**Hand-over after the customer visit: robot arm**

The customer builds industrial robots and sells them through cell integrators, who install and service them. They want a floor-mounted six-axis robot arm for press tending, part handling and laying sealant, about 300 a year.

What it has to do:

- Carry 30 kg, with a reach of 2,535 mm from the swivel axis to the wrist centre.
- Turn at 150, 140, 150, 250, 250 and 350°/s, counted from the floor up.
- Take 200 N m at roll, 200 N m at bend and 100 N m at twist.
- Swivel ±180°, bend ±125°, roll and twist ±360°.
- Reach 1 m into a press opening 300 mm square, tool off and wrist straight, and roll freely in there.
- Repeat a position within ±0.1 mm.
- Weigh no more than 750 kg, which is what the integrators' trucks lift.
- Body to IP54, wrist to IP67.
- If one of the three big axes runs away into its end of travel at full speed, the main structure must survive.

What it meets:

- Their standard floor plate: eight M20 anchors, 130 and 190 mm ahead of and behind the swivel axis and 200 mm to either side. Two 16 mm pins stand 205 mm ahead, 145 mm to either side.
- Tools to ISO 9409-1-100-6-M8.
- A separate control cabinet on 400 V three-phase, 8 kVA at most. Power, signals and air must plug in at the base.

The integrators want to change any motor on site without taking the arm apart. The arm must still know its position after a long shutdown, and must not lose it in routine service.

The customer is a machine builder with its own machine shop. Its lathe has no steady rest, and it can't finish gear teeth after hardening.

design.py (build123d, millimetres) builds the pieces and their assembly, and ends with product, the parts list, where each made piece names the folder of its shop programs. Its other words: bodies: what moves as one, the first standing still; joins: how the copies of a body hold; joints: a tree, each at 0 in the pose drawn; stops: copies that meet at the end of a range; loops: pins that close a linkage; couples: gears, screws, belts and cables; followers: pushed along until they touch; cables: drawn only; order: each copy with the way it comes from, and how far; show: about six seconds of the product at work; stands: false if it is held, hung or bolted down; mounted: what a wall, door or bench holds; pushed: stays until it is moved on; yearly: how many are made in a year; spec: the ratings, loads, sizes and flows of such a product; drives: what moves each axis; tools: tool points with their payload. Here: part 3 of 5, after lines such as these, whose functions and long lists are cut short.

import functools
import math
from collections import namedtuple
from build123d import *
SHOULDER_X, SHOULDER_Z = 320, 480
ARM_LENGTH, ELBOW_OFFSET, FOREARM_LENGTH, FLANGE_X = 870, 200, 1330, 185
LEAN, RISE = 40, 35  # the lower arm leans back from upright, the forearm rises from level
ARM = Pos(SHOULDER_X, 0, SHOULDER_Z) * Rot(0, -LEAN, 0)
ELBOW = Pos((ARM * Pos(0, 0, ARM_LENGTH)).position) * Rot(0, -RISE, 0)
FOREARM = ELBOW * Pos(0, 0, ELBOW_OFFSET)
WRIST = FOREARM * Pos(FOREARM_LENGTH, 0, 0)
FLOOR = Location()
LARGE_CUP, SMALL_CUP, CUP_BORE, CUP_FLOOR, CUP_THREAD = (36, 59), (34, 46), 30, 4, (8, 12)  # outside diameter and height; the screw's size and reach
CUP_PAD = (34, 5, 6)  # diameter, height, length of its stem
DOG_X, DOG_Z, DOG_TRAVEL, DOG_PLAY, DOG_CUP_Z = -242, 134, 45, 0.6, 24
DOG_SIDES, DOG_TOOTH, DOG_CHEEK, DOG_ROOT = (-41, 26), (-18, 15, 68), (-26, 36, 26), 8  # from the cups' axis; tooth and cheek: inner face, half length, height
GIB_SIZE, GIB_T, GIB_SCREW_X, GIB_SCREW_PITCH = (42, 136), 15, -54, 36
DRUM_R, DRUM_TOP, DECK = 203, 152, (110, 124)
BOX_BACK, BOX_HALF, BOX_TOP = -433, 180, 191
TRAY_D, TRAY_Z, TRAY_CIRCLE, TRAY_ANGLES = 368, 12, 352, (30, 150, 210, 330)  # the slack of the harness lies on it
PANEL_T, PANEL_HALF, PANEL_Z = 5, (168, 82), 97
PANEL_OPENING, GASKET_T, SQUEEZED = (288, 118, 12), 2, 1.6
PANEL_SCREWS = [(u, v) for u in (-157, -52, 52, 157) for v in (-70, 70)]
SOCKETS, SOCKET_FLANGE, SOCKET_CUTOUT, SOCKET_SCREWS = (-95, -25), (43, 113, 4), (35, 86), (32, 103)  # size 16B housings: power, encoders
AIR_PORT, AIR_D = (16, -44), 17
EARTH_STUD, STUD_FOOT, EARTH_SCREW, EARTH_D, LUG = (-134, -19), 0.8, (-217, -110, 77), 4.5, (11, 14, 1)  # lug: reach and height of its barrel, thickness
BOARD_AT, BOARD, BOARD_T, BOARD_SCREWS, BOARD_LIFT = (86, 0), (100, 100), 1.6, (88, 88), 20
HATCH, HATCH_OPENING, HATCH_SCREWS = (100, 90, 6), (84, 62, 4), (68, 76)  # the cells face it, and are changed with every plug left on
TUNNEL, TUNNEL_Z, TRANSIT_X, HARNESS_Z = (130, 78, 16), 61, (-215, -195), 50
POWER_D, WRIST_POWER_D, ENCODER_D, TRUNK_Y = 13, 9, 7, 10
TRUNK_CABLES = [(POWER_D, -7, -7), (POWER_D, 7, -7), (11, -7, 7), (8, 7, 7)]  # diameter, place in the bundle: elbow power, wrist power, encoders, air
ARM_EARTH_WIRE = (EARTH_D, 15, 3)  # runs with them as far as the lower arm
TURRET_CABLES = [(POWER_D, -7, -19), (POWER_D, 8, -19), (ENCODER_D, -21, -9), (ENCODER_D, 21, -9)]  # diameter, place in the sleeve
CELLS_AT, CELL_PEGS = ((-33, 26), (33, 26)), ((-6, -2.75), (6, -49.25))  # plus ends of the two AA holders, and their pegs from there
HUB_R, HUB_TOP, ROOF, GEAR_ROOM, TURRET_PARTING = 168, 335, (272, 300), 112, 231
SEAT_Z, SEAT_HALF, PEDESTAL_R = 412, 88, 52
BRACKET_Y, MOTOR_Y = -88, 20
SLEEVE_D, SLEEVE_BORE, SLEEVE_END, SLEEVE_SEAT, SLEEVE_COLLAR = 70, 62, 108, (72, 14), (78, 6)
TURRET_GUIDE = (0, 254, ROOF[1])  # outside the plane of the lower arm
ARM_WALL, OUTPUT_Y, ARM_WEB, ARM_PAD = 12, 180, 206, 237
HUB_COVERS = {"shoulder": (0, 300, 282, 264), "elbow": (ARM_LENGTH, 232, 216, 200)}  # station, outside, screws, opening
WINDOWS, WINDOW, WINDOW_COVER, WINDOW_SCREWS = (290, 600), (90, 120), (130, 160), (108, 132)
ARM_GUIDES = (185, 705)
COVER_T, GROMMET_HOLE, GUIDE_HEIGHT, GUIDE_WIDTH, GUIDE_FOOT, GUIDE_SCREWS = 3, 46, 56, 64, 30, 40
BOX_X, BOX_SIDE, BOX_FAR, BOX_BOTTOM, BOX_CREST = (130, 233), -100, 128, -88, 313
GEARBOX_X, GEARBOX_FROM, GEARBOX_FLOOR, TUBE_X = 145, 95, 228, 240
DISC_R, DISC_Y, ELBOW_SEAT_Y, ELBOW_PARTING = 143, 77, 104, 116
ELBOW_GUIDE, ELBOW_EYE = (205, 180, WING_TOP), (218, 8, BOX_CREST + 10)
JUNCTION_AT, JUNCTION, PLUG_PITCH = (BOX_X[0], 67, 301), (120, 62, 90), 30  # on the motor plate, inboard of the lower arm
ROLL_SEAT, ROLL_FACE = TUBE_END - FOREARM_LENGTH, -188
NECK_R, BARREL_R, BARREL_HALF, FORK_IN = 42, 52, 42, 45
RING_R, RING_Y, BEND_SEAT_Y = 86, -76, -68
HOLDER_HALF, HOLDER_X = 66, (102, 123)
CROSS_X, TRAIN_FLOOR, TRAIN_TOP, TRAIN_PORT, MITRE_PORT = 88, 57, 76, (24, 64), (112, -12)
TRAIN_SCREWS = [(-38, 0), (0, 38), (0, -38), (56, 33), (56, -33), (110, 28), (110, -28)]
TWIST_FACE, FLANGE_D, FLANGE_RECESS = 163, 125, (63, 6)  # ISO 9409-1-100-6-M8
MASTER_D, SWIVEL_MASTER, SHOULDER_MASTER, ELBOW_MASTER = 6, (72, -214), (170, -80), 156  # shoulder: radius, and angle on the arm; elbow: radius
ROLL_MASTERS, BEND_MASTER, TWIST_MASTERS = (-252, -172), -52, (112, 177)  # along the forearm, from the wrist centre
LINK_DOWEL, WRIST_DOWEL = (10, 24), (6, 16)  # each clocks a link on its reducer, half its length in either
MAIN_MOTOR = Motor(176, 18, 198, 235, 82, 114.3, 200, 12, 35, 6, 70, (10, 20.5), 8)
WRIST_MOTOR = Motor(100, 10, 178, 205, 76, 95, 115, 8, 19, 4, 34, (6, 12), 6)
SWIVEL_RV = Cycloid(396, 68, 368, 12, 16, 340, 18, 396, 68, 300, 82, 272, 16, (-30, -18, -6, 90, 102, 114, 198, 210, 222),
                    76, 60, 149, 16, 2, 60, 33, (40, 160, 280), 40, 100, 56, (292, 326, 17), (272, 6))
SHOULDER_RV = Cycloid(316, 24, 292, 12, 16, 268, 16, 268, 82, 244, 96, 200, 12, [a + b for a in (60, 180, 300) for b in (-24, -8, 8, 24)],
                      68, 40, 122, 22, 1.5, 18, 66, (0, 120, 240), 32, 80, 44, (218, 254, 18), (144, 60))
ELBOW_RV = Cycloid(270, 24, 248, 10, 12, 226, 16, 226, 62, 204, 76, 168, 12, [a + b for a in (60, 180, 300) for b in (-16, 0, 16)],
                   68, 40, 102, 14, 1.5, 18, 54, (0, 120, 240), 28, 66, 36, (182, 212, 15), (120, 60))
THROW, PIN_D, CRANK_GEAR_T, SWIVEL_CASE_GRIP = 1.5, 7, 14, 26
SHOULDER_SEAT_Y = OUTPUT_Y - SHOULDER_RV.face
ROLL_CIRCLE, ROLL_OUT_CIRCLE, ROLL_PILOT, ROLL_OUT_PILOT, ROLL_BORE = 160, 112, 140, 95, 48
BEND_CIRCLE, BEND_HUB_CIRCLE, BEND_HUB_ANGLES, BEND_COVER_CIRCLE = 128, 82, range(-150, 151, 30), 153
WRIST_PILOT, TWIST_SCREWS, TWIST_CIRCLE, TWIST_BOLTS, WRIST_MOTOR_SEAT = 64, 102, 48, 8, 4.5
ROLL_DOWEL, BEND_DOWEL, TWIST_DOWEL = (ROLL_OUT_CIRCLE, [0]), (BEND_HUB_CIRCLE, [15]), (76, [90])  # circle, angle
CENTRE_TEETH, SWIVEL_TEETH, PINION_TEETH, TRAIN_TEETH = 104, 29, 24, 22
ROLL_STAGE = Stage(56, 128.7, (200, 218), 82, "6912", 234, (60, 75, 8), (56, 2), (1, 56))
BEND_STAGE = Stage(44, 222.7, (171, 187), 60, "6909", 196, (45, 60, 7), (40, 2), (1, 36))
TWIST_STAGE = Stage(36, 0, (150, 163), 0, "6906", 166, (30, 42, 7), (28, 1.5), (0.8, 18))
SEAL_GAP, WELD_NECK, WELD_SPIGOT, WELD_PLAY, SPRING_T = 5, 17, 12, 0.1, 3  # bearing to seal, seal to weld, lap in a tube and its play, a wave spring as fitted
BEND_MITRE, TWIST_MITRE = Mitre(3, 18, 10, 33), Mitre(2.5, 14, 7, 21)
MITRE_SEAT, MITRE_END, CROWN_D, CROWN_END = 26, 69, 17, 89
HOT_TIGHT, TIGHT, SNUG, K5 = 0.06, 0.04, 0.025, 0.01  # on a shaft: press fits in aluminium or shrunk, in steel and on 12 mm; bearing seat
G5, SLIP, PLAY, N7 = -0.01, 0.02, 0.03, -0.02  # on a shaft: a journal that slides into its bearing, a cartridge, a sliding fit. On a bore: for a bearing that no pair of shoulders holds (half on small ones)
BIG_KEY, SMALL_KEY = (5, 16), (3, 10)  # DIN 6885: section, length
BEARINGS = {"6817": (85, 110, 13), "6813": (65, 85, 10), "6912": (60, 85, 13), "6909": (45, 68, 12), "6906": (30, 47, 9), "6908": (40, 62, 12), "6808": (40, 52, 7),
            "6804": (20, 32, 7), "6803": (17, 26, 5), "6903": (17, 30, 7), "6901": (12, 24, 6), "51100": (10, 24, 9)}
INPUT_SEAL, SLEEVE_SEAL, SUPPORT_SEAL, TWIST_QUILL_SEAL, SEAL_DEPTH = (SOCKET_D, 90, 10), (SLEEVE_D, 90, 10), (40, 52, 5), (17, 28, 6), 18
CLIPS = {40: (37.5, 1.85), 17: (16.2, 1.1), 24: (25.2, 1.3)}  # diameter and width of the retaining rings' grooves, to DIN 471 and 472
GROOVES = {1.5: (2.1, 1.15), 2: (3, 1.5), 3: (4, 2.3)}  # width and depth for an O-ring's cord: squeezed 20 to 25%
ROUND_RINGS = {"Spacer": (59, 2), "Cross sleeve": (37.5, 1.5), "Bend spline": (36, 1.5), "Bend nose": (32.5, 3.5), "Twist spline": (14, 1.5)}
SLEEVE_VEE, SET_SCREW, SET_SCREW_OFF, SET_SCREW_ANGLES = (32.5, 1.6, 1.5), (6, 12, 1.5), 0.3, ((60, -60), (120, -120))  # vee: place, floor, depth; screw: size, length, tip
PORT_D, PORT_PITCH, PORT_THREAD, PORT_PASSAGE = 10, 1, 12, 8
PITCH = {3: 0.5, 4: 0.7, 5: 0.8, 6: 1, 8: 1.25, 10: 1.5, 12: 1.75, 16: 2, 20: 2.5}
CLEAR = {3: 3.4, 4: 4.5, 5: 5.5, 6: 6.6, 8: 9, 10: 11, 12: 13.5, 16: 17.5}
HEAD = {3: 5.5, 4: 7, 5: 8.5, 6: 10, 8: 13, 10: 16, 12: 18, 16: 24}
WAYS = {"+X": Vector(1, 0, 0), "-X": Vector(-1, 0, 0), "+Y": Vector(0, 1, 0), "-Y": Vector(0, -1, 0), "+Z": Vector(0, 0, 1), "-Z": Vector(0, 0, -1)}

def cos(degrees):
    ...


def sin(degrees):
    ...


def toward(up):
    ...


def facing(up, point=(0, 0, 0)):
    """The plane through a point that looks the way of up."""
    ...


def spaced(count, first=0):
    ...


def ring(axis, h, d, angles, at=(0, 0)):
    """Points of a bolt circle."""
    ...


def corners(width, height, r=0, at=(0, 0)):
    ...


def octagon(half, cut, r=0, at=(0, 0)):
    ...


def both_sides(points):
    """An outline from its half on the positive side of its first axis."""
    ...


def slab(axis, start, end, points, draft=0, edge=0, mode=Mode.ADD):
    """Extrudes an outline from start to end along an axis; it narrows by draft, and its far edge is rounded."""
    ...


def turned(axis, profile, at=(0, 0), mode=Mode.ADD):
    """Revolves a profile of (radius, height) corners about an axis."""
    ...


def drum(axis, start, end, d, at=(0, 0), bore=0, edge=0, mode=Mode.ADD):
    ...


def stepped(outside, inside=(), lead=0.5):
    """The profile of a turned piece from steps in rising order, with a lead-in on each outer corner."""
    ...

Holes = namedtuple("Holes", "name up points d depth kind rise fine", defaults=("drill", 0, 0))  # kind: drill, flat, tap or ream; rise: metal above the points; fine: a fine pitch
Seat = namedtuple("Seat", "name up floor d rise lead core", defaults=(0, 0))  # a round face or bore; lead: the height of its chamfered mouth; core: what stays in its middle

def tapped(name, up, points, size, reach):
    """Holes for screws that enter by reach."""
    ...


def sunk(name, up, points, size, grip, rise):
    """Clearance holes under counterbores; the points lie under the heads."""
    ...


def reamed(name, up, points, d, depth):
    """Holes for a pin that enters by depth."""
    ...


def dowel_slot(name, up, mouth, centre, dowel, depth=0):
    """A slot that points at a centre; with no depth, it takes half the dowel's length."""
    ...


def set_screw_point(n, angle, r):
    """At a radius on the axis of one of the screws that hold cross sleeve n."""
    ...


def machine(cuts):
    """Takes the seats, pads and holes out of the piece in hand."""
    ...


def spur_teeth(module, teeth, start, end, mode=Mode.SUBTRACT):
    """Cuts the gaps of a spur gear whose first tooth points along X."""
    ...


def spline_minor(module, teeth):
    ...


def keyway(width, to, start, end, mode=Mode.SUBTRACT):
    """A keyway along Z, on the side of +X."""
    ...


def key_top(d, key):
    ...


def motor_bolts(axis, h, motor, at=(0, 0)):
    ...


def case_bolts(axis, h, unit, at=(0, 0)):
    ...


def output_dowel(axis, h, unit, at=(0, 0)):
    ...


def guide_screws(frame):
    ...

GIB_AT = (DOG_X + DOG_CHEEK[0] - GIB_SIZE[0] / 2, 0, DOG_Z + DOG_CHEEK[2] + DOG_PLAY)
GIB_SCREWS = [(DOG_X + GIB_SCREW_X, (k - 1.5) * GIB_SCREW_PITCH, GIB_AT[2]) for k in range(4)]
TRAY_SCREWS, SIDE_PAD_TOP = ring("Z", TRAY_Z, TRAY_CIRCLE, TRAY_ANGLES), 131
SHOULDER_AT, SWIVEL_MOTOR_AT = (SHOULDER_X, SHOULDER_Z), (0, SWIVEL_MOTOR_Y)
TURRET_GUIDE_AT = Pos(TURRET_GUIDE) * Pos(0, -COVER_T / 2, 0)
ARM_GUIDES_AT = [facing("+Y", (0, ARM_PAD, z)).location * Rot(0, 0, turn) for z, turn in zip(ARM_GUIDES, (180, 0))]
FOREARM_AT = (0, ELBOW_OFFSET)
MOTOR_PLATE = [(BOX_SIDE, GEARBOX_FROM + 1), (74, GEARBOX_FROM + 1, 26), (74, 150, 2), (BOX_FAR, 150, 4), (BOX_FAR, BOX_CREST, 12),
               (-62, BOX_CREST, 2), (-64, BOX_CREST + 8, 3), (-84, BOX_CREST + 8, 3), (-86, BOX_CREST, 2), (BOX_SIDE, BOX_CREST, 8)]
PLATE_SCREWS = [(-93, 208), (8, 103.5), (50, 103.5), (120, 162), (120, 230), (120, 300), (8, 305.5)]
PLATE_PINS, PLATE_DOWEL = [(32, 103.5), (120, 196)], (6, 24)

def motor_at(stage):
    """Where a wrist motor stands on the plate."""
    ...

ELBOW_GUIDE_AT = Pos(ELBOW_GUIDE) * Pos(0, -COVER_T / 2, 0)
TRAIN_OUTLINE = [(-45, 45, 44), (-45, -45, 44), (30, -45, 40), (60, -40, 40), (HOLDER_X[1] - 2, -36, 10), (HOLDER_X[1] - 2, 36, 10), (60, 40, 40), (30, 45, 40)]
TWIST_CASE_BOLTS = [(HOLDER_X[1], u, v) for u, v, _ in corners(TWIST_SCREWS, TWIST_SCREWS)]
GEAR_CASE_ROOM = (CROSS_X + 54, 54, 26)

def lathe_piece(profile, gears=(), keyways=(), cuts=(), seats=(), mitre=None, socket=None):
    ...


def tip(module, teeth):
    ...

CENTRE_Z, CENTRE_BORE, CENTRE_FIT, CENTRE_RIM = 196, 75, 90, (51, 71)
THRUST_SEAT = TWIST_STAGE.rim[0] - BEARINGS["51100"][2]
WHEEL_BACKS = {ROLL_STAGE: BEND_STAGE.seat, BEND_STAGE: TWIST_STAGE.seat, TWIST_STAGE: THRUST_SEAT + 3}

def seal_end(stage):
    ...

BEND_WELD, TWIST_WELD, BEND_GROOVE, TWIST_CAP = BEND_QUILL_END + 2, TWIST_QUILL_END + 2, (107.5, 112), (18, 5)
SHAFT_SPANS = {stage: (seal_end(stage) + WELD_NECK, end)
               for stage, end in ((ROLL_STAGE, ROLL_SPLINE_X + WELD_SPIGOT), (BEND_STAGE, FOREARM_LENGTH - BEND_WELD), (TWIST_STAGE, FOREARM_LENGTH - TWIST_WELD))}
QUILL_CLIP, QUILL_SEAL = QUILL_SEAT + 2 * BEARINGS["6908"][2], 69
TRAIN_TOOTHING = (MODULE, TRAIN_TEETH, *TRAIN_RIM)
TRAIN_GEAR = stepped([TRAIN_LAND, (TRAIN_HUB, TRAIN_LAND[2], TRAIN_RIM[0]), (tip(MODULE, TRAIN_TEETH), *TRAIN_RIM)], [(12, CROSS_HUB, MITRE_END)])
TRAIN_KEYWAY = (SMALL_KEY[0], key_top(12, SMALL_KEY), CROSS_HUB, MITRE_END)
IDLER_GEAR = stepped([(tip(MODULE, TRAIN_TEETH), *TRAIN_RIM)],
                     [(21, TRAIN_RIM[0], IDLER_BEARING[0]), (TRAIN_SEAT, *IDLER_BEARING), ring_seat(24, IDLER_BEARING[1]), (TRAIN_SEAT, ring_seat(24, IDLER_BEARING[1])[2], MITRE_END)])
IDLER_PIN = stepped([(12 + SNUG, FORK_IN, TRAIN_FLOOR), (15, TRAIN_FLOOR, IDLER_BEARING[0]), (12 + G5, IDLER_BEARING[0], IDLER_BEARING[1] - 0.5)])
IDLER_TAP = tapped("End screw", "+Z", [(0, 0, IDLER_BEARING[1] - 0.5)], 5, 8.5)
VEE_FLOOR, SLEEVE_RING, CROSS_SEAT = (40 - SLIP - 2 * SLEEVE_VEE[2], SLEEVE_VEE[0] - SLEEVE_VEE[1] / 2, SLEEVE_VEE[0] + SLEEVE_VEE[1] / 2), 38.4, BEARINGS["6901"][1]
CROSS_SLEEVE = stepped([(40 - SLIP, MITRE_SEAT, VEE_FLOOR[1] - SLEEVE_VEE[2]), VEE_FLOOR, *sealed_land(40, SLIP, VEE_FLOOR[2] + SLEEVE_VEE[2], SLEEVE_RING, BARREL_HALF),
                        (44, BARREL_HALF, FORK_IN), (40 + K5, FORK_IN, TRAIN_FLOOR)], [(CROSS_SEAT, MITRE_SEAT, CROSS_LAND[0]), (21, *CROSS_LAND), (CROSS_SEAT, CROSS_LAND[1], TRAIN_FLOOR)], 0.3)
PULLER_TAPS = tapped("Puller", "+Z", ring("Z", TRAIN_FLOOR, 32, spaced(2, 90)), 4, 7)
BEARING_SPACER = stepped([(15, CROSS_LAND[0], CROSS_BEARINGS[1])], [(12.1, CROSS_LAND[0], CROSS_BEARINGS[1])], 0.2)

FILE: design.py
# The quill spacer holds the bend quill's outer rings and its lip seal, and leads the bend socket in; z = 0 is its front.
# It is turned 0.3 overlong, and its back is faced at assembly, before seal and O-ring go on, to the measured depth less 0.05; drawn as faced.
SPACER_LENGTH, SPACER_SEAL, SPACER_GROOVE = -ROLL_FACE - 3 - QUILL_CLIP - 0.05, QUILL_SEAL - QUILL_CLIP, (12, 12 + GROOVES[2][0])
QUILL_SPACER = stepped([(61.8, 0, SPACER_GROOVE[0]), (ROUND_RINGS["Spacer"][0], *SPACER_GROOVE), (61.8, SPACER_GROOVE[1], SPACER_LENGTH)],
                       [(SUPPORT_SEAL[1], 0, SPACER_SEAL), (ROLL_BORE, SPACER_SEAL, SPACER_LENGTH - 8), (ROLL_BORE + 5, SPACER_LENGTH, SPACER_LENGTH)], 0.3)


def make_train_gear():
    return lathe_piece(TRAIN_GEAR, [TRAIN_TOOTHING], [TRAIN_KEYWAY])


def make_idler_gear():
    return lathe_piece(IDLER_GEAR, [TRAIN_TOOTHING])


def make_idler_pin():
    return lathe_piece(IDLER_PIN, cuts=[IDLER_TAP])


def make_bearing_spacer():
    return lathe_piece(BEARING_SPACER)


def make_cross_sleeve():
    return lathe_piece(CROSS_SLEEVE, cuts=[PULLER_TAPS])


def make_quill_spacer():
    return lathe_piece(QUILL_SPACER)


SLEEVE_LENGTH = ROOF[1] - SLEEVE_END
CABLE_SLEEVE = stepped([(SLEEVE_D - 0.05, -SLEEVE_LENGTH, -SLEEVE_SEAT[1]), (SLEEVE_SEAT[0] + 2 * TIGHT, -SLEEVE_SEAT[1], 0), (SLEEVE_COLLAR[0], 0, SLEEVE_COLLAR[1])],
                       [(SLEEVE_BORE, -SLEEVE_LENGTH, SLEEVE_COLLAR[1])], 0.8)


def make_cable_sleeve():
    return lathe_piece(CABLE_SLEEVE)


# ================================================================ end stops
def cup_profile(d, height):
    return stepped([(d, 0, height)], [(CLEAR[CUP_THREAD[0]], 0, CUP_FLOOR), (CUP_BORE, CUP_FLOOR, height)])


def make_crush_cup():
    return lathe_piece(cup_profile(*LARGE_CUP))


def make_small_crush_cup():
    return lathe_piece(cup_profile(*SMALL_CUP))

DOG_TAP = tapped("Cup screws", "+Y", [(0, DOG_TOOTH[1], DOG_CUP_Z)], CUP_THREAD[0], 2 * DOG_TOOTH[1])


def make_swivel_dog():
    """A tooth for the turret's lug, with a cup on either side, and a long cheek that runs under the gib."""
    (back, front), (tooth, half, top), (cheek, length, height) = DOG_SIDES, DOG_TOOTH, DOG_CHEEK
    with BuildPart() as dog:
        slab("Z", 0, height, both_sides([(front, half), (cheek, half, DOG_ROOT), (cheek, length), (back, length)]))
        slab("Z", height, top, both_sides([(front, half), (tooth, half)]))
        machine([DOG_TAP])
    return dog.part


# ================================================================ wrist cover and tool flange
BEND_COVER = [(70, GROOVES[2][1]), (73.2, GROOVES[2][1]), (73.2, 0), (82, 0), (82, 14.5), (80.5, 16), (71, 16), (71, 28.5), (69.5, 30), (61, 30), (61, 38), (49, 48), (0, 48),
              (0, 41), (40, 41), (56, 25), (62, 23), (62, 11), (70, 11)]
BEND_COVER_CUTS = sunk("Cover screws", "+Z", ring("Z", 11, BEND_COVER_CIRCLE, spaced(6)), 4, 11, 5)
FLANGE_T = FLANGE_X - TWIST_FACE
FLANGE_FLOOR = FLANGE_T - FLANGE_RECESS[1]
TOOL_FLANGE = [*stepped([(30 - PLAY, -6, 0), (96, 0, 6), (FLANGE_D, 6, FLANGE_T)], lead=0.8)[:-2], (FLANGE_RECESS[0] / 2 + 0.8, FLANGE_T), (FLANGE_RECESS[0] / 2, FLANGE_T - 0.8),
               (FLANGE_RECESS[0] / 2, FLANGE_FLOOR), (0, FLANGE_FLOOR), (0, 4), (12, 4), (12, -6)]  # the spigot's bore clears the reducer's input by 2
FLANGE_SCREWS = ring("Z", FLANGE_FLOOR - 6.5, TWIST_CIRCLE, spaced(TWIST_BOLTS))
FLANGE_CUTS = [
    *sunk("Reducer screws", "+Z", FLANGE_SCREWS, 6, FLANGE_FLOOR - 6.5, 6.5),
    tapped("Tool screws", "+Z", ring("Z", FLANGE_T, 100, spaced(6, 30)), 8, 16),
    Holes("Tool pin", "+Z", ring("Z", FLANGE_T, 100, [0]), 8, 10, "ream"),
    dowel_slot("Reducer dowel", "-Z", *ring("Z", 0, *TWIST_DOWEL), (0, 0, 0), WRIST_DOWEL),
    reamed("Mastering pin", "-X", [(-FLANGE_D / 2, 0, TWIST_MASTERS[1] - TWIST_FACE)], MASTER_D, 8),
]


def make_bend_cover():
    return lathe_piece(BEND_COVER, cuts=BEND_COVER_CUTS)


def make_tool_flange():
    return lathe_piece(TOOL_FLANGE, cuts=FLANGE_CUTS)


# ================================================================ plates and sheet
STAGES = (ROLL_STAGE, BEND_STAGE, TWIST_STAGE)
JUNCTION_SCREWS = [(JUNCTION_AT[0], JUNCTION_AT[1] + side * PLUG_PITCH, JUNCTION_AT[2]) for side in (1, -1)]
MOTOR_PLATE_CUTS = [
    *[Seat("Motor pilot", "-X", (BOX_X[0] + WRIST_MOTOR_SEAT, *motor_at(s)), WRIST_MOTOR.pilot, 5.5, WRIST_MOTOR_SEAT) for s in STAGES],
    *[Seat("Pinion passage", "-X", (GEARBOX_X + 0.5, *motor_at(s)), 55, 14) for s in STAGES],
    tapped("Motor bolts", "-X", [p for s in STAGES for p in motor_bolts("X", BOX_X[0], WRIST_MOTOR, motor_at(s))], 8, 15),
    *sunk("Plate screws", "-X", [(BOX_X[0] + 7, *p) for p in PLATE_SCREWS], 6, 8, 7),
    Holes("Dowel", "-X", [(BOX_X[0], *PLATE_PINS[0])], PLATE_DOWEL[0], 17, "ream"),
    dowel_slot("Second dowel", "+X", (GEARBOX_X, *PLATE_PINS[1]), (GEARBOX_X, *PLATE_PINS[0]), PLATE_DOWEL, GEARBOX_X - BOX_X[0] + 0.5),
    tapped("Junction screws", "-X", JUNCTION_SCREWS, 5, 8),
    Seat("Thrust bearing", "+X", (THRUST_SEAT, *FOREARM_AT), BEARINGS["51100"][1] + 0.4, 5, GEARBOX_X - THRUST_SEAT),  # its washer floats, so that the radial bearing alone centres the wheel
]


def make_motor_plate():
    with BuildPart() as plate:
        slab("X", BOX_X[0], GEARBOX_X, MOTOR_PLATE)
        machine(MOTOR_PLATE_CUTS)
    return plate.part


# A flat piece: thickness, outline (corners, or a diameter), cut-outs (corners), round holes (u, v, d), holes drilled afterwards
Flat = namedtuple("Flat", "t outline windows holes cuts", defaults=((), (), ()))
SOCKET_HOLES = [(u, v, PANEL_T) for at in SOCKETS for u, v, _ in corners(*SOCKET_SCREWS, at=(at, 0))]
BOARD_HOLES = [(u, v) for u, v, _ in corners(*BOARD_SCREWS, at=BOARD_AT)]
HATCH_HOLES = [(u, v, PANEL_T) for u, v, _ in corners(*HATCH_SCREWS, at=BOARD_AT)]
PANEL = Flat(PANEL_T, corners(2 * PANEL_HALF[0], 2 * PANEL_HALF[1], 6), [*[corners(*SOCKET_CUTOUT, 2, (at, 0)) for at in SOCKETS], corners(*HATCH_OPENING, BOARD_AT)],
             [*[(*p, CLEAR[6]) for p in PANEL_SCREWS], (*AIR_PORT, AIR_D)],
             [tapped("Socket and hatch screws", "+Z", SOCKET_HOLES + HATCH_HOLES, 4, PANEL_T), Holes("Standoffs", "+Z", [(*p, PANEL_T) for p in BOARD_HOLES], 4.2, PANEL_T + 1, "ream")])
PANEL_GASKET = Flat(GASKET_T, PANEL.outline, [corners(*PANEL_OPENING)], [(*p, CLEAR[6]) for p in PANEL_SCREWS])
SOCKET_GASKET = Flat(GASKET_T, corners(*SOCKET_FLANGE), [corners(*SOCKET_CUTOUT, 2)], [(u, v, CLEAR[4]) for u, v, _ in corners(*SOCKET_SCREWS)])
BATTERY_HATCH = Flat(COVER_T, corners(*HATCH), holes=[(u, v, CLEAR[4]) for u, v, _ in corners(*HATCH_SCREWS)])
HATCH_GASKET = BATTERY_HATCH._replace(t=GASKET_T, windows=[corners(*HATCH_OPENING)])
SHOULDER_COVER, ELBOW_COVER = [Flat(COVER_T, d, holes=[(u, v, CLEAR[6]) for u, v, _ in ring("Z", 0, circle, spaced(6))]) for _, d, circle, _ in HUB_COVERS.values()]
WINDOW_PLATE = Flat(COVER_T, corners(*WINDOW_COVER, 20), holes=[*[(u, v, CLEAR[6]) for u, v, _ in corners(*WINDOW_SCREWS)], (0, 0, GROMMET_HOLE)])
GEAR_COVER = Flat(COVER_T, TRAIN_OUTLINE, holes=[(*p, CLEAR[4]) for p in TRAIN_SCREWS])
GEAR_GASKET = GEAR_COVER._replace(t=GASKET_T, windows=[corners(*GEAR_CASE_ROOM, (CROSS_X / 2, 0))])
FLOOR_TRAY = Flat(COVER_T, TRAY_D, holes=[(x, y, CLEAR[6]) for x, y, _ in TRAY_SCREWS])
GIB = Flat(GIB_T, corners(*GIB_SIZE, 4), cuts=[Holes("Screws", "+Z", [(x - GIB_AT[0], y, GIB_T) for x, y, _ in GIB_SCREWS], CLEAR[12], GIB_T + 1)])


def flat_piece(flat):
    with BuildPart() as piece:
        if isinstance(flat.outline, list):
            slab("Z", 0, flat.t, flat.outline)
        else:
            drum("Z", 0, flat.t, flat.outline)
        for window in flat.windows:
            slab("Z", 0, flat.t, window, mode=Mode.SUBTRACT)
        machine([*[Holes("Hole", "+Z", [(u, v, flat.t)], d, flat.t + 1) for u, v, d in flat.holes], *flat.cuts])
    return piece.part


def make_connector_panel():
    return flat_piece(PANEL)


def make_panel_gasket():
    return flat_piece(PANEL_GASKET)


def make_socket_gasket():
    return flat_piece(SOCKET_GASKET)


def make_battery_hatch():
    return flat_piece(BATTERY_HATCH)


def make_hatch_gasket():
    return flat_piece(HATCH_GASKET)


def make_shoulder_cover():
    return flat_piece(SHOULDER_COVER)


def make_elbow_cover():
    return flat_piece(ELBOW_COVER)


def make_window_cover():
    return flat_piece(WINDOW_PLATE)


def make_gear_cover():
    return flat_piece(GEAR_COVER)


def make_gear_gasket():
    return flat_piece(GEAR_GASKET)


def make_floor_tray():
    return flat_piece(FLOOR_TRAY)


def make_dog_gib():
    return flat_piece(GIB)


def make_cable_guide():
    """An angle whose upright holds a grommet."""
    top = GUIDE_HEIGHT + GUIDE_WIDTH / 2
    with BuildPart() as guide:
        slab("X", -GUIDE_WIDTH / 2, GUIDE_WIDTH / 2, [(-GUIDE_FOOT, 0), (COVER_T, 0, 2 * COVER_T), (COVER_T, top), (0, top), (0, COVER_T, COVER_T), (-GUIDE_FOOT, COVER_T)])
        fillet(guide.edges().filter_by(Axis.Y).group_by(Axis.Z)[-1], GUIDE_WIDTH / 2 - 4)
        machine([Holes("Grommet", "+Y", [(0, COVER_T, GUIDE_HEIGHT)], GROMMET_HOLE, COVER_T + 1, "flat"),
                 Holes("Foot", "+Z", guide_screws(Pos(0, 0, COVER_T)), CLEAR[6], COVER_T + 1)])
    return guide.part


def make_battery_board():
    """Backs up the encoders' turn counts and joins their leads to the socket."""
    pegs = [(x + u, y + v, 2.6) for x, y in CELLS_AT for u, v in CELL_PEGS]
    return flat_piece(Flat(BOARD_T, corners(*BOARD, 3), holes=[*[(u, v, 3.2) for u, v, _ in corners(*BOARD_SCREWS)], *pegs]))


# ================================================================ bought units
def inside_threads(*groups):
    return [{"male": False, "d": h.d, "pitch": PITCH[h.d], "from": list(p), "to": list(Vector(p) - WAYS[h.up] * h.depth)} for h in groups for p in h.points]


def rotor_tap(motor):
    return tapped("Shaft end", "+Z", [(0, 0, motor.tip)], motor.screw, 2.5 * motor.screw)


def motor_rooms(motor):
    """Diameter, from and to of the rotor's room and the brake's."""
    split = -round(0.7 * motor.body)
    return (round(0.58 * motor.frame), split, -motor.flange - 6), (round(0.72 * motor.frame), -motor.body + 8, split - 6)


MAIN_PLUGS = {"power": (116, 0, -144), "encoder": (102, 32, -172)}  # where the leads enter
WRIST_PLUGS = {"power": (58, -22, -191), "encoder": (58, -8, -191)}


def motor_stator(motor):
    half = motor.frame / 2
    with BuildPart() as stator:
        slab("Z", 0, -motor.flange, octagon(half, round(half / 7), 3))
        drum("Z", 0, 3, motor.pilot - PLAY)
        if motor is MAIN_MOTOR:
            slab("Z", -motor.flange, -156, octagon(half - 3, 49, 12))
            slab("Z", -156, -157.5, octagon(half - 4.5, 48, 11))
            slab("Z", -157.5, -motor.body, octagon(half - 3, 49, 12), edge=3)
            for a in spaced(4):
                for v in (-34, 34):
                    slab("Z", -motor.flange, -motor.body + 10, [(u * cos(a) - w * sin(a), u * sin(a) + w * cos(a), 2) for u, w, _ in corners(14, 10, at=(half - 7, v))])
                for b in (-13, 13):
                    drum("Z", -motor.flange - 22, -motor.body + 2, 15, (86 * cos(a + 45 + b), 86 * sin(a + 45 + b)), edge=2)
            drum("Z", -motor.body, -motor.body - 6, 100, edge=2)
            slab("X", half - 6, half + 16, corners(44, 44, 5, (0, -166)), edge=2)
            drum("X", half + 10, half + 46, 34, (0, -166), edge=4)
            drum("Z", -166, MAIN_PLUGS["power"][2], 20, MAIN_PLUGS["power"][:2])
            drum("X", half - 16, half + 23, 18, (MAIN_PLUGS["encoder"][1], -186), edge=2)
            drum("Z", -186, MAIN_PLUGS["encoder"][2], 12, MAIN_PLUGS["encoder"][:2])
        else:
            notched = [(u * cos(a) - v * sin(a), u * sin(a) + v * cos(a), r) for a in spaced(4) for u, v, r in ((half, half - 19, 3), (half - 19, half - 19, 5), (half - 19, half, 3))]
            slab("Z", -motor.flange, -112, notched)
            slab("Z", -112, -113.5, [(u * 0.97, v * 0.97, r) for u, v, r in notched])
            slab("Z", -113.5, -motor.body, notched, edge=2)
        for d, a, b in (*motor_rooms(motor), (motor.shaft + 5.1, -motor.body - 10, 5)):
            drum("Z", a, b, d, mode=Mode.SUBTRACT)
        machine([Holes("Flange", "+Z", motor_bolts("Z", 0, motor), CLEAR[motor.bolt], motor.flange, "flat")])
    return stator.part


def motor_rotor(motor):
    d, a, b = motor_rooms(motor)[0]
    with BuildPart() as rotor:
        turned("Z", stepped([(motor.shaft + 5, -motor.body - 14, a + 2), (d - 2, a + 2, b - 2), (motor.shaft + 5, b - 2, motor.shoulder), (motor.shaft - PLAY, motor.shoulder, motor.tip)]))
        keyway(motor.key[0] - PLAY, motor.key[1], motor.shoulder + 4, round(0.85 * motor.tip), Mode.ADD)
        machine([rotor_tap(motor)])
    return rotor.part


def motor_brake(motor):
    d, a, b = motor_rooms(motor)[1]
    with BuildPart() as brake:
        turned("Z", stepped([(d - 2, a, b - 12), (d - 20, b - 12, b - 7), (d - 2, b - 7, b - 2)], [(motor.shaft + 6, a, b - 2)]))
    return brake.part


def motor_encoder(motor):
    seat = -motor.body - 6 * (motor is MAIN_MOTOR)
    with BuildPart() as encoder:
        drum("Z", seat, -motor.length, motor.cap, edge=3)
        if motor is WRIST_MOTOR:
            slab("X", 16, WRIST_PLUGS["power"][0], corners(30, 22, 3, (-15, WRIST_PLUGS["power"][2])))
        drum("Z", seat, -motor.body - 16, motor.shaft + 6, mode=Mode.SUBTRACT)
    return encoder.part


def rv_layout(unit):
    """Heights of the discs' room, and of the two main bearings."""
    low = 2 if unit is not SHOULDER_RV else 6
    return low, low + 2 * unit.disc + 2, (low - 1 - unit.race[2], low + 2 * unit.disc + 5)


def crank_r(unit):
    return unit.module * (unit.sun + unit.crank) / 2


def rv_taps(unit):
    return tapped("Output", "+Z", ring("Z", unit.face, unit.out_circle, unit.out_angles), unit.out_bolt, 24 if unit.out_bolt == 16 else 19)


def rv_case(unit):
    low, high, races = rv_layout(unit)
    _, race, width = unit.race
    with BuildPart() as case:
        steps = [(unit.pilot_d - PLAY, -unit.pilot, -11), (unit.pilot_d - 5, -11, -7), (unit.pilot_d - PLAY, -7, 0), (unit.flange_d, 0, unit.flange_t), (unit.body_d, unit.flange_t, unit.body)]
        turned("Z", stepped([s for s in steps if s[1] < s[2]], [(unit.out_d + 1, -unit.pilot, unit.body)]))
        for z in races:
            drum("Z", z, z + width, race, mode=Mode.SUBTRACT)
        with PolarLocations(unit.pin_r, unit.pins):
            add(Solid.make_cylinder(PIN_D / 2, high - low, Plane.XY.offset(low)))
        if unit is SWIVEL_RV:
            for a in spaced(unit.bolts, 180 / unit.bolts):
                slab("Z", 38, unit.body, [(r * cos(a) - t * sin(a), r * sin(a) + t * cos(a)) for r, t in ((170, -16), (200, -22), (200, 22), (170, 16))], mode=Mode.SUBTRACT)
            machine(sunk("Case bolts", "+Z", case_bolts("Z", SWIVEL_CASE_GRIP, unit), unit.bolt, SWIVEL_CASE_GRIP, 12))
        else:
            machine([Holes("Case bolts", "+Z", case_bolts("Z", unit.flange_t, unit), CLEAR[unit.bolt], unit.flange_t + 1)])
    return case.part


def rv_carrier(unit):
    low, high, races = rv_layout(unit)
    race, _, width = unit.race
    pockets = unit.face - CRANK_GEAR_T - 4 - 2 * (unit is SWIVEL_RV)
    with BuildPart() as carrier:
        drum("Z", 2 - unit.pilot, low - 1, unit.out_d - PLAY, bore=unit.bore)
        turned("Z", stepped([(unit.out_d - PLAY, high + 1, unit.face)], [(unit.bore, high + 1, unit.face)]))
        for a in unit.crank_angles:
            drum("Z", low - 1, high + 1, unit.post_d, (unit.post_r * cos(a + 60), unit.post_r * sin(a + 60)))
        for z in races:
            drum("Z", z, z + width, unit.out_d + 4, bore=race, mode=Mode.SUBTRACT)
        cranks = ring("Z", pockets, 2 * crank_r(unit), unit.crank_angles)
        machine([Holes("Gear pockets", "+Z", cranks, tip(unit.module, unit.crank) + 3, 0, "flat", 22), Holes("Journals", "+Z", cranks, 20, pockets + unit.pilot - 5, "flat"), rv_taps(unit),
                 reamed("Dowel", "+Z", output_dowel("Z", unit.face, unit), LINK_DOWEL[0], LINK_DOWEL[1] / 2)])
        if unit is SWIVEL_RV:
            drum("Z", CENTRE_Z - DRUM_TOP + 15, unit.face, tip(unit.module, unit.sun) + 6, mode=Mode.SUBTRACT)
            drum("Z", CENTRE_Z - DRUM_TOP + 2, unit.face, BEARINGS["6817"][1], mode=Mode.SUBTRACT)  # H7: the outer ring slides in, and the wave spring holds it on the shoulder
            drum("Z", high, unit.face, 100, mode=Mode.SUBTRACT)
    return carrier.part


def rv_crank(unit):
    """A crankshaft with its spur gear; its two eccentrics lie along X."""
    low, high, _ = rv_layout(unit)
    top = unit.face - 2 - 2 * (unit is SWIVEL_RV)
    with BuildPart() as crank:
        drum("Z", 5 - unit.pilot, top, 20 - PLAY)
        drum("Z", top - CRANK_GEAR_T, top, tip(unit.module, unit.crank))
        spur_teeth(unit.module, unit.crank, top - CRANK_GEAR_T, top)
        for z, throw in ((low, THROW), (high - unit.disc, -THROW)):
            drum("Z", z, z + unit.disc, unit.eccentric - 0.06, (throw, 0))
    return crank.part


def rv_disc(unit, side):
    """A disc with one lobe fewer than the case has pins, about its own centre; side 1 is thrown toward +X."""
    def lobe(t):
        n, e = unit.pins, side * THROW
        path = Vector(unit.pin_r * cos(t) - e * cos(n * t), unit.pin_r * sin(t) - e * sin(n * t))
        normal = Vector(unit.pin_r * cos(t) - n * e * cos(n * t), unit.pin_r * sin(t) - n * e * sin(n * t)).normalized()
        return path - normal * (PIN_D / 2 + 0.15)
    rim = [lobe(t) for t in spaced(8 * (unit.pins - 1), 0)]
    with BuildPart() as disc:
        extrude(Face(Wire([Edge.make_spline((rim + rim[:1])[k:k + 9]) for k in range(0, len(rim), 8)])), unit.disc, dir=(0, 0, 1))
        machine([Holes("Cranks", "+Z", ring("Z", unit.disc, 2 * crank_r(unit), unit.crank_angles), unit.eccentric, unit.disc + 1, "flat"),
                 Holes("Posts", "+Z", ring("Z", unit.disc, 2 * unit.post_r, [a + 60 for a in unit.crank_angles]), unit.post_d + 2 * THROW + 1, unit.disc + 1, "flat"),
                 Holes("Bore", "+Z", [(0, 0, unit.disc)], unit.bore + 4, unit.disc + 1, "flat")])
    return disc.part


def rv_bearing(unit):
    bore, outside, width = unit.race
    return plain_ring(bore + 2 * PLAY, outside, width)


def plain_ring(bore, outside, width):
    with BuildPart() as piece:
        drum("Z", 0, width, outside, bore=bore)
    return piece.part


ROLL_TAPS = tapped("Case", "-Z", ring("Z", 0, ROLL_CIRCLE, spaced(12, 15)), 8, 12)
ROLL_THROUGH = ring("Z", 3, ROLL_OUT_CIRCLE, spaced(8, 22.5))
ROLL_LENGTH = ROLL_FACE - ROLL_SEAT


def make_roll_reducer_case():
    return lathe_piece(stepped([(ROLL_PILOT - PLAY, -8, -6), (ROLL_PILOT - 3, -6, -3), (ROLL_PILOT - PLAY, -3, 0), (186, 0, 20), (176, 20, 41)], [(131, -8, 41)], 0.8), cuts=[ROLL_TAPS])


def wrist_dowel_hole(up, height, dowel):
    return reamed("Dowel", up, ring("Z", height, *dowel), WRIST_DOWEL[0], WRIST_DOWEL[1] / 2)


def make_roll_reducer_output():
    profile = stepped([(130.6, -6, 42), (152, 42, ROLL_LENGTH), (ROLL_OUT_PILOT - PLAY, ROLL_LENGTH, ROLL_LENGTH + 3)],
                      [(66.1, -6, 8), (92, 8, 30), (66.1, 30, 40.2), (ROLL_BORE + 8, 40.2, 40.2), (ROLL_BORE, 48, ROLL_LENGTH + 3)])
    return lathe_piece(profile, cuts=[*sunk("Through bolts", "-Z", ROLL_THROUGH, 8, ROLL_LENGTH - 3, 10), wrist_dowel_hole("+Z", ROLL_LENGTH, ROLL_DOWEL)])


def make_roll_reducer_input():
    return lathe_piece(stepped([(66, -6, 8.2), (91, 8.2, 29.8), (66, 29.8, 40)], [(63, -6, -6), (spline_minor(*ROLL_STAGE.spline), 0, 40)]), socket=(*ROLL_STAGE.spline, -6, 40))


BEND_FLANGE = (-BEND_SEAT_Y - BARREL_HALF, -BEND_SEAT_Y - BARREL_HALF + 12)
BEND_LENGTH, BEND_HUB_HEADS = CROWN_END - BARREL_HALF + 0.5, 41


def make_bend_reducer_case():
    profile = stepped([(116 - PLAY, 5, 12), (113, 12, 15), (116 - PLAY, 15, BEND_FLANGE[0]), (140 - PLAY, *BEND_FLANGE), (116, BEND_FLANGE[1], BEND_LENGTH + 3)],
                      [(100.4, 5, BEND_LENGTH + 0.2), (33, BEND_LENGTH + 0.2, BEND_LENGTH + 3)])
    return lathe_piece(profile, cuts=[Holes("Case bolts", "+Z", ring("Z", BEND_FLANGE[1], BEND_CIRCLE, spaced(12, 15)), CLEAR[5], 13),
                                      Holes("Access", "+Z", ring("Z", BEND_LENGTH + 3, BEND_HUB_CIRCLE, BEND_HUB_ANGLES), 12, 4, "flat")])


def make_bend_reducer_hub():
    profile = stepped([(WRIST_PILOT - PLAY, -3, 0), (100, 0, BEND_LENGTH)], [(32.1, -3, 28), (66, 28, BEND_LENGTH)])
    return lathe_piece(profile, cuts=[*sunk("Hub bolts", "+Z", ring("Z", BEND_HUB_HEADS, BEND_HUB_CIRCLE, BEND_HUB_ANGLES), 6, BEND_HUB_HEADS, 7), wrist_dowel_hole("-Z", 0, BEND_DOWEL)])


def make_bend_reducer_input():
    return lathe_piece(stepped([(32, 0, 28.2), (65.6, 28.2, 44), (32, 44, BEND_LENGTH)], [(CROWN_D, 0, BEND_LENGTH)]), keyways=[(BIG_KEY[0], key_top(CROWN_D, BIG_KEY), 0, BEND_LENGTH)])


TWIST_LENGTH, TWIST_FLANGE = TWIST_FACE - HOLDER_X[1], 13
TWIST_INPUT = (CROSS_X + MITRE_SEAT - HOLDER_X[1], CROSS_X + MITRE_END - HOLDER_X[1])
TWIST_TAPS = tapped("Flange", "+Z", ring("Z", TWIST_LENGTH, TWIST_CIRCLE, spaced(TWIST_BOLTS)), 6, 10.5)


def make_twist_reducer_case():
    with BuildPart() as case:
        slab("Z", 0, TWIST_FLANGE, octagon(HOLDER_HALF, 12, 8), edge=2)
        turned("Z", [(0, -4), (WRIST_PILOT / 2 - PLAY / 2, -4), (WRIST_PILOT / 2 - PLAY / 2, 1), (63, 1), (63, 30), (61, 32), (61, TWIST_LENGTH + 3, 2), (0, TWIST_LENGTH + 3)])
        turned("Z", [(0, -5), (10.05, -5), (10.05, 4), (45, 4), (45, 20), (50.2, 20), (50.2, 50), (0, 50)], mode=Mode.SUBTRACT)
        machine([Holes("Corner bolts", "+Z", [(u, v, TWIST_FLANGE) for _, u, v in TWIST_CASE_BOLTS], CLEAR[8], TWIST_FLANGE + 1)])
    return case.part


def make_twist_reducer_output():
    recess = TWIST_LENGTH - GROOVES[2][1]
    return lathe_piece(stepped([(89.6, 5, 20.2), (100, 20.2, TWIST_LENGTH)], [(84, 5, 20), (30, 20, recess), (36, recess, TWIST_LENGTH)], 0.3),
                       cuts=[TWIST_TAPS, wrist_dowel_hole("+Z", TWIST_LENGTH, TWIST_DOWEL)])


def make_twist_reducer_input():
    a, b = TWIST_INPUT
    return lathe_piece(stepped([(20, a, 5), (83.6, 5, 17), (20, 17, b)], [(12, a, b)]), keyways=[(SMALL_KEY[0], key_top(12, SMALL_KEY), a, b)])


# ================================================================ standard parts
@functools.cache
def cap_screw(size, length):
    with BuildPart() as screw:
        turned("Z", [(0, -length), (size / 2 - 0.5, -length), (size / 2, 0.5 - length), (size / 2, 0), (HEAD[size] / 2, 0), (HEAD[size] / 2, 0.9 * size), (HEAD[size] / 2 - 0.1 * size, size), (0, size)])
        slab("Z", 0.45 * size, size, [p[:2] for p in ring("Z", 0, 0.9 * size, spaced(6))], mode=Mode.SUBTRACT)
    return screw.part


def make_grease_plug():
    with BuildPart() as plug:
        turned("Z", stepped([(PORT_D, -8, 0)]))
        slab("Z", -4, 0, [p[:2] for p in ring("Z", 0, 5.8, spaced(6))], mode=Mode.SUBTRACT)
    return plug.part


def make_set_screw():
    size, length, point = SET_SCREW
    with BuildPart() as screw:
        turned("Z", [(0, -length), (point / 2, -length), (size / 2, (size - point) / 2 - length), (size / 2, -0.5), (size / 2 - 0.5, 0), (0, 0)])
        slab("Z", -3.5, 0, [p[:2] for p in ring("Z", 0, 3.5, spaced(6))], mode=Mode.SUBTRACT)
    return screw.part


def make_socket_cap():
    """A thin cup that is sold oversize for an H11 bore; drawn as it sits, sprung in."""
    d, height = TWIST_CAP
    return lathe_piece([(0, 0), (d / 2 + TIGHT, 0, 1.5), (d / 2 + TIGHT, height), (d / 2 - 1, height), (d / 2 - 1, 1), (0, 1)])


def dowel(d, length):
    return lathe_piece(stepped([(d, 0, length)], lead=d / 10))


def parallel_key(size):
    """Lies along Z, from its seat's floor toward +X."""
    with BuildPart() as key:
        with BuildSketch(Plane.YZ):
            SlotOverall(size[1] - PLAY, size[0] - PLAY, rotation=90)
        extrude(amount=size[0])
    return key.part


@functools.cache
def bearing_rings(name):
    """Inner and outer ring; the balls are drawn as a band on the outer one."""
    bore, outside, width = BEARINGS[name]
    split = bore + 0.32 * (outside - bore)
    if name == "51100":  # shaft washer, and housing washer with the cage
        return lathe_piece(stepped([(outside, width - 2.5, width)], [(bore, width - 2.5, width)], 0.3)), lathe_piece(stepped([(outside, 0, width - 2.55)], [(bore + 1, 0, width - 2.55)], 0.3))
    track = lambda play: Solid.make_torus((bore + outside) / 4, (outside - bore) / 6 + play, Plane.XY.offset(width / 2))
    with BuildPart() as inner:
        drum("Z", 0, width, split, bore=bore)
        add(track(0.1), mode=Mode.SUBTRACT)
    with BuildPart() as outer:
        drum("Z", 0, width, outside, bore=split + 0.1)
        add(track(0))
    return inner.part, outer.part


def lip_seal(bore, outside, width):
    """Its open side, which faces the grease, is up."""
    r, big, wall = bore / 2, outside / 2 + 0.05, width / 4
    return lathe_piece([(r, 0), (big, 0), (big, width), (big - wall, width), (big - wall, wall), (r + wall, wall), (r + wall, 0.8 * width), (r, 0.7 * width)])


def o_ring(bore, cord):
    with BuildPart() as seal:
        Torus((bore + cord) / 2, cord / 2)
    return seal.part


WAVE_SPRINGS, WAVE_T, WAVE_PRESS = {"Centre": (100, 109.5, 6), "Shaft": (76, 84.5, 5)}, 0.8, 0.15  # bore, outside, waves; strip; drawn so far into each seat


def wave_spring(bore, outside, waves):
    rise = SPRING_T + 2 * WAVE_PRESS - WAVE_T
    rims = [Edge.make_spline([Vector(d / 2 * cos(a), d / 2 * sin(a), rise * (1 - cos(waves * a)) / 2 - WAVE_PRESS) for a in range(0, 355, 6)]) for d in (bore, outside)]
    with BuildPart() as spring:
        add(Solid.extrude(Face.make_surface_from_curves(*rims), (0, 0, WAVE_T)))
    return spring.part


def spiral_ring(d):
    """A retaining ring without lugs, for a shaft or for a bore; its two turns are drawn as one"""
    groove, width = CLIPS[d]
    bore, outside = sorted((groove, groove + math.copysign(2 + d / 10, d - groove)))
    with BuildPart() as clip:
        drum("Z", 0, width - 0.1, outside, bore=bore)
        keyway(2, d, 0, width)
    return clip.part


ARM_CABLES = [*TRUNK_CABLES, ARM_EARTH_WIRE]
HARNESS = [*TURRET_CABLES, *[(d, x, TRUNK_Y + y) for d, x, y in ARM_CABLES]]
GRIP_SQUEEZE = 1  # a grommet is this much wider than its hole, which shuts its split on the cables


def cable_grip(profile, bundle):
    """A split rubber insert that grips each cable of a bundle."""
    with BuildPart() as grip:
        turned("Z", profile)
        for d, x, y in bundle:
            drum("Z", -20, 20, d, (x, y), mode=Mode.SUBTRACT)
    return grip.part


def grommet(bundle):
    r, half = (GROMMET_HOLE + GRIP_SQUEEZE) / 2, COVER_T / 2
    return cable_grip([(0, -half - 3), (r + 3, -half - 3, 1), (r + 3, -half), (r, -half), (r, half), (r + 3, half), (r + 3, half + 3, 1), (0, half + 3)], bundle)


def make_sleeve_grommet():
    r = (SLEEVE_BORE + GRIP_SQUEEZE) / 2
    return cable_grip([(0, -16), (r, -16, 1), (r, 0), (r + 4, 0), (r + 4, 3, 1), (0, 3)], HARNESS)


def make_edge_bush():
    """Lines the mouth of the cable sleeve."""
    r = SLEEVE_BORE / 2
    return lathe_piece([(r - 2.5, -3, 2.4), (r + 3, -3, 1), (r + 3, 0), (r + 0.02, 0), (r + 0.02, 14), (r - 2.5, 14, 1)])


def make_buffer():
    """The pad in a crush cup's mouth."""
    (d, height, stem), r = CUP_PAD, (CUP_BORE + GRIP_SQUEEZE / 2) / 2
    return lathe_piece([(0, -stem), (r, -stem, 1), (r, 0), (d / 2, 0), (d / 2, height, 2), (0, height)])


SOCKET_BACK = -20


def socket_housing(rows, pin):
    with BuildPart() as socket:
        slab("Z", 0, 5, corners(*SOCKET_FLANGE))
        slab("Z", 5, 29, corners(43, 92, 4), edge=1)
        slab("Z", 0, SOCKET_BACK - SQUEEZED, corners(SOCKET_CUTOUT[0] - 1, SOCKET_CUTOUT[1] - 2, 2))
        slab("Z", 12, 29, corners(35, 84, 2), mode=Mode.SUBTRACT)
        with Locations((0, 0, 12)), GridLocations(8, 72 / rows, 4, rows):
            Cylinder(pin / 2, 12, align=(Align.CENTER, Align.CENTER, Align.MIN))
        machine([Holes("Flange", "+Z", [(u, v, 5) for u, v, _ in corners(*SOCKET_SCREWS)], CLEAR[4], 6)])
    return socket.part


def make_power_socket():
    return socket_housing(9, 2.5)


def make_encoder_socket():
    return socket_housing(8, 1.6)


def make_air_port():
    with BuildPart() as port:
        slab("Z", 0, 16, [p[:2] for p in ring("Z", 0, 27 / cos(30), spaced(6))])
        drum("Z", SOCKET_BACK - SQUEEZED, 0, 16, bore=6)
        drum("Z", -1, 17, 6, mode=Mode.SUBTRACT)
    return port.part


def make_port_seal():
    return plain_ring(16, 27, GASKET_T)


def hex_nut(bore, flats, height):
    with BuildPart() as nut:
        slab("Z", 0, height, [p[:2] for p in ring("Z", 0, flats / cos(30), spaced(6, 30))])
        r, bevel = flats / 2, flats / 16
        turned("Z", [(bore / 2, 0), (r, 0), (1.17 * r, bevel), (1.17 * r, height - bevel), (r, height), (bore / 2, height)], mode=Mode.INTERSECT)
    return nut.part

def make_earth_lug():
    """An angled ring terminal; its barrel stands on the side of +X."""
    reach, height, t = LUG
    with BuildPart() as lug:
        slab("Z", 0, t, [(-6, 6, 5.5), (-6, -6, 5.5), (6, -6), (reach, -3), (reach, 3), (6, 6)])
        drum("Z", 0, height, 6.5, (reach, 0))
        drum("Z", 0, t, 6.4, mode=Mode.SUBTRACT)
    return lug.part


def make_earth_stud():
    return lathe_piece([(0, 0), (3.75, 0), (3.75, STUD_FOOT), (3, STUD_FOOT), (3, 11.4), (2.4, 12), (0, 12)])


# The junction box's plugs, from the middle of its foot: a column to each motor on its back, and the trunk's angled ones on its top
JUNCTION_COLUMNS = {name: (k - 1.5) * PLUG_PITCH for k, name in enumerate(("elbow", "roll", "twist", "bend"))}
JUNCTION_PLUGS = {"power": (26, PLUG_PITCH / 2, JUNCTION[2] + 35), "encoder": (15, -PLUG_PITCH / 2, JUNCTION[2] + 30)}  # diameter, row, end
TRUNK_PLUGS, TRUNK_PLUG_AT = [(d, (k - 1.5) * PLUG_PITCH) for d, k in ((26, 2), (26, 3), (20, 0), (14, 1))], (-5, JUNCTION[1] / 2 + 18)


def make_junction_box():
    (end, height), top = TRUNK_PLUG_AT, JUNCTION[1] / 2
    with BuildPart() as box:
        slab("X", 0, -JUNCTION[2], corners(*JUNCTION[:2], 5), edge=3)
        for y in JUNCTION_COLUMNS.values():
            for d, z, length in JUNCTION_PLUGS.values():
                drum("X", -JUNCTION[2], -length, d, (y, z), edge=3)
        for d, y in TRUNK_PLUGS:
            drum("Z", top, height, d - 2, (end - 25, y))
            drum("X", end - 25 - d / 2, end, d, (y, height), edge=3)
        drum("Z", top, top + 16, 16, (-JUNCTION[2] + 20, TRUNK_PLUGS[-1][1]), bore=8, edge=1)  # air outlet
        machine(sunk("Fixing", "-X", [(-4, y - JUNCTION_AT[1], 0) for _, y, _ in JUNCTION_SCREWS], 5, 4, JUNCTION[2]))
    return box.part


def make_cable_transit():
    """Seals the connector box and grips each cable: its own bolts swell it against the cast wall; drawn as swollen and without them"""
    with BuildPart() as transit:
        slab("X", *TRANSIT_X, corners(*TUNNEL, (0, TUNNEL_Z)))
        for d, x, y in HARNESS:
            drum("X", *TRANSIT_X, d, (x, HARNESS_Z + y), mode=Mode.SUBTRACT)
    return transit.part


def make_standoff():
    top = PANEL_T + BOARD_LIFT
    return lathe_piece([(0, 0), (2.1, 0), (2.1, top), (1.5, top), (1.5, top - 6), (0, top - 6)])


# ================================================================ places
ALONG_X, ALONG_Y, ALONG_MINUS_Y = Plane.YZ.location, facing("+Y").location, Plane.XZ.location
BACKWARD = Plane(origin=(0, 0, 0), x_dir=(0, 1, 0), z_dir=(-1, 0, 0)).location
FLIPPED = Rot(180, 0, 0)


def up(frame, z=0, turn=0):
    return frame * Pos(0, 0, z) * Rot(0, 0, turn)


def meshing(turn, teeth, direction, other):
    """How far the mate of a gear is turned; direction leads from the gear to its mate."""
    return direction + 180 + 180 / other - (turn - direction) * teeth / other


def seated(frame, side, points, lift=0):
    return [frame * facing(side, p).location * Pos(0, 0, lift) for p in points]


# A cycloidal reducer as it stands: its case's and its carrier's place, and how far its cranks and its sun gear are turned
Gearbox = namedtuple("Gearbox", "unit case carrier crank sun")


def gearbox(unit, case, offset):
    crank = -offset * unit.pins
    return Gearbox(unit, case, up(case, turn=offset), crank, offset + meshing(crank, unit.crank, unit.crank_angles[0] + 180, unit.sun))


def cranks(box):
    return [up(box.carrier * Pos(p), turn=box.crank) for p in ring("Z", 0, 2 * crank_r(box.unit), box.unit.crank_angles)]


def disc(box, side):
    low, high, _ = rv_layout(box.unit)
    return box.carrier * Pos(side * THROW * cos(box.crank), side * THROW * sin(box.crank), low if side > 0 else high - box.unit.disc)


def main_bearings(box):
    return [up(box.case, z) for z in rv_layout(box.unit)[2]]


SWIVEL_BOX = gearbox(SWIVEL_RV, Pos(0, 0, DRUM_TOP), 0)
SHOULDER_BOX = gearbox(SHOULDER_RV, Pos(SHOULDER_X, SHOULDER_SEAT_Y, SHOULDER_Z) * ALONG_Y, -LEAN)
ELBOW_BOX = gearbox(ELBOW_RV, ELBOW * Pos(0, ELBOW_SEAT_Y, 0) * ALONG_Y, RISE - LEAN)
CENTRE = up(FLOOR, CENTRE_Z, SWIVEL_BOX.sun)

MAIN_SEATS = [Pos(*SWIVEL_MOTOR_AT, SEAT_Z) * FLIPPED, Pos(SHOULDER_X, MOTOR_Y, SHOULDER_Z) * ALONG_Y, ELBOW * Pos(0, MOTOR_Y, 0) * ALONG_Y]
MAIN_MOTORS = [up(seat, turn=a) for seat, a in zip(MAIN_SEATS, (0, 180, 90))]
MAIN_ROTORS = [up(seat, turn=a) for seat, a in zip(MAIN_SEATS, (-meshing(SWIVEL_BOX.sun, CENTRE_TEETH, -90, SWIVEL_TEETH), SHOULDER_BOX.sun, ELBOW_BOX.sun))]

SHAFT_LINE, SHAFT_TURNS = FOREARM * ALONG_X, (0, 180, 0)
WHEELS_AT = [up(SHAFT_LINE, WHEEL_BACKS[s], a) for s, a in zip(STAGES, SHAFT_TURNS)]
SHAFTS_AT = [up(SHAFT_LINE, SHAFT_SPANS[s][0]) for s in STAGES]
SHAFT_SEALS_AT = [up(SHAFT_LINE, seal_end(s)) * FLIPPED for s in STAGES]
WRIST_SEATS = [ELBOW * Pos(BOX_X[0], *motor_at(s)) * ALONG_X for s in STAGES]
WRIST_MOTORS = [up(seat, turn=a) for seat, a in zip(WRIST_SEATS, (0, 0, 90))]
WRIST_ROTORS = [up(seat, turn=meshing(a, s.teeth, s.angle, PINION_TEETH)) for seat, s, a in zip(WRIST_SEATS, STAGES, SHAFT_TURNS)]

ROLL_UNIT, BEND_UNIT, TWIST_UNIT = up(WRIST * ALONG_X, ROLL_SEAT), up(WRIST * ALONG_MINUS_Y, BARREL_HALF), up(WRIST * ALONG_X, HOLDER_X[1])
BEND_QUILL_AT, TWIST_QUILL_AT = up(WRIST * BACKWARD, turn=180), WRIST * BACKWARD
CROWN_AT = up(WRIST * ALONG_MINUS_Y, turn=180 / BEND_MITRE.teeth)
CROSS_TURN = 180 / TWIST_MITRE.teeth
SLEEVES_AT = [WRIST * Pos(x, 0, 0) * ALONG_Y for x in (0, CROSS_X)]
MITRES_AT = [*[up(sleeve, turn=CROSS_TURN) for sleeve in SLEEVES_AT], WRIST * Pos(CROSS_X, 0, 0) * ALONG_X]
IDLER_AT = up(WRIST * Pos(CROSS_X / 2, 0, 0) * ALONG_Y, turn=meshing(CROSS_TURN, TRAIN_TEETH, 0, TRAIN_TEETH))
BEND_COVER_AT, FLANGE_AT = up(WRIST * ALONG_MINUS_Y, -RING_Y), up(WRIST * ALONG_X, TWIST_FACE)
GEAR_COVER_AT = up(WRIST * ALONG_Y, TRAIN_TOP + SQUEEZED)
SPACER_AT = up(BEND_QUILL_AT, QUILL_CLIP)

PANEL_AT = facing("-X", (BOX_BACK - SQUEEZED, 0, PANEL_Z)).location
BOARD_PLACE = PANEL_AT * Pos(*BOARD_AT, -BOARD_LIFT) * FLIPPED
DOG_AT, JUNCTION_PLACE = Pos(DOG_X, 0, DOG_Z), ELBOW * Pos(JUNCTION_AT)
SET_SCREW_TIP = VEE_FLOOR[0] / 2 + SET_SCREW_OFF + (SET_SCREW[2] - SLEEVE_VEE[1]) / 2
SET_SCREWS_AT = [WRIST * facing(Vector(cos(a), 0, sin(a)), set_screw_point(n, a, SET_SCREW_TIP + SET_SCREW[1])).location for n in (0, 1) for a in SET_SCREW_ANGLES[n]]
HUB_COVERS_AT = seated(ARM, "+Y", [(0, ARM_PAD, z) for z, *_ in HUB_COVERS.values()])
WINDOWS_AT = seated(ARM, "+Y", [(0, ARM_PAD, z) for z in WINDOWS])
GUIDES_AT = [TURRET_GUIDE_AT, *[ARM * g for g in ARM_GUIDES_AT], ELBOW * ELBOW_GUIDE_AT]
TURRET_GRIP, ELBOW_GRIP = [Vector(guide) + (0, 0, GUIDE_HEIGHT) for guide in (TURRET_GUIDE, ELBOW_GUIDE)]
ELBOW_LOOP = Vector(40, ELBOW_GRIP.Y, 95)  # where the trunk swings past the elbow's axis
GROMMETS_AT = [frame * Plane(origin=at, x_dir=toward(first), z_dir=WAYS[heading]).location for frame, at, first, heading in (  # turned as the bundle is where it passes
    (FLOOR, TURRET_GRIP, "+X", "+Y"),
    *[(ARM, (0, ARM_PAD + GUIDE_HEIGHT, z + side * COVER_T / 2), "-Y", "+Z") for z, side in zip(ARM_GUIDES, (1, -1))],
    (ELBOW, ELBOW_GRIP, ELBOW_LOOP - ELBOW_GRIP, "-Y"),
    *[(ARM, (0, ARM_PAD + COVER_T / 2, z), side + "Z", side + "Y") for z, side in zip(WINDOWS, "-+")])]
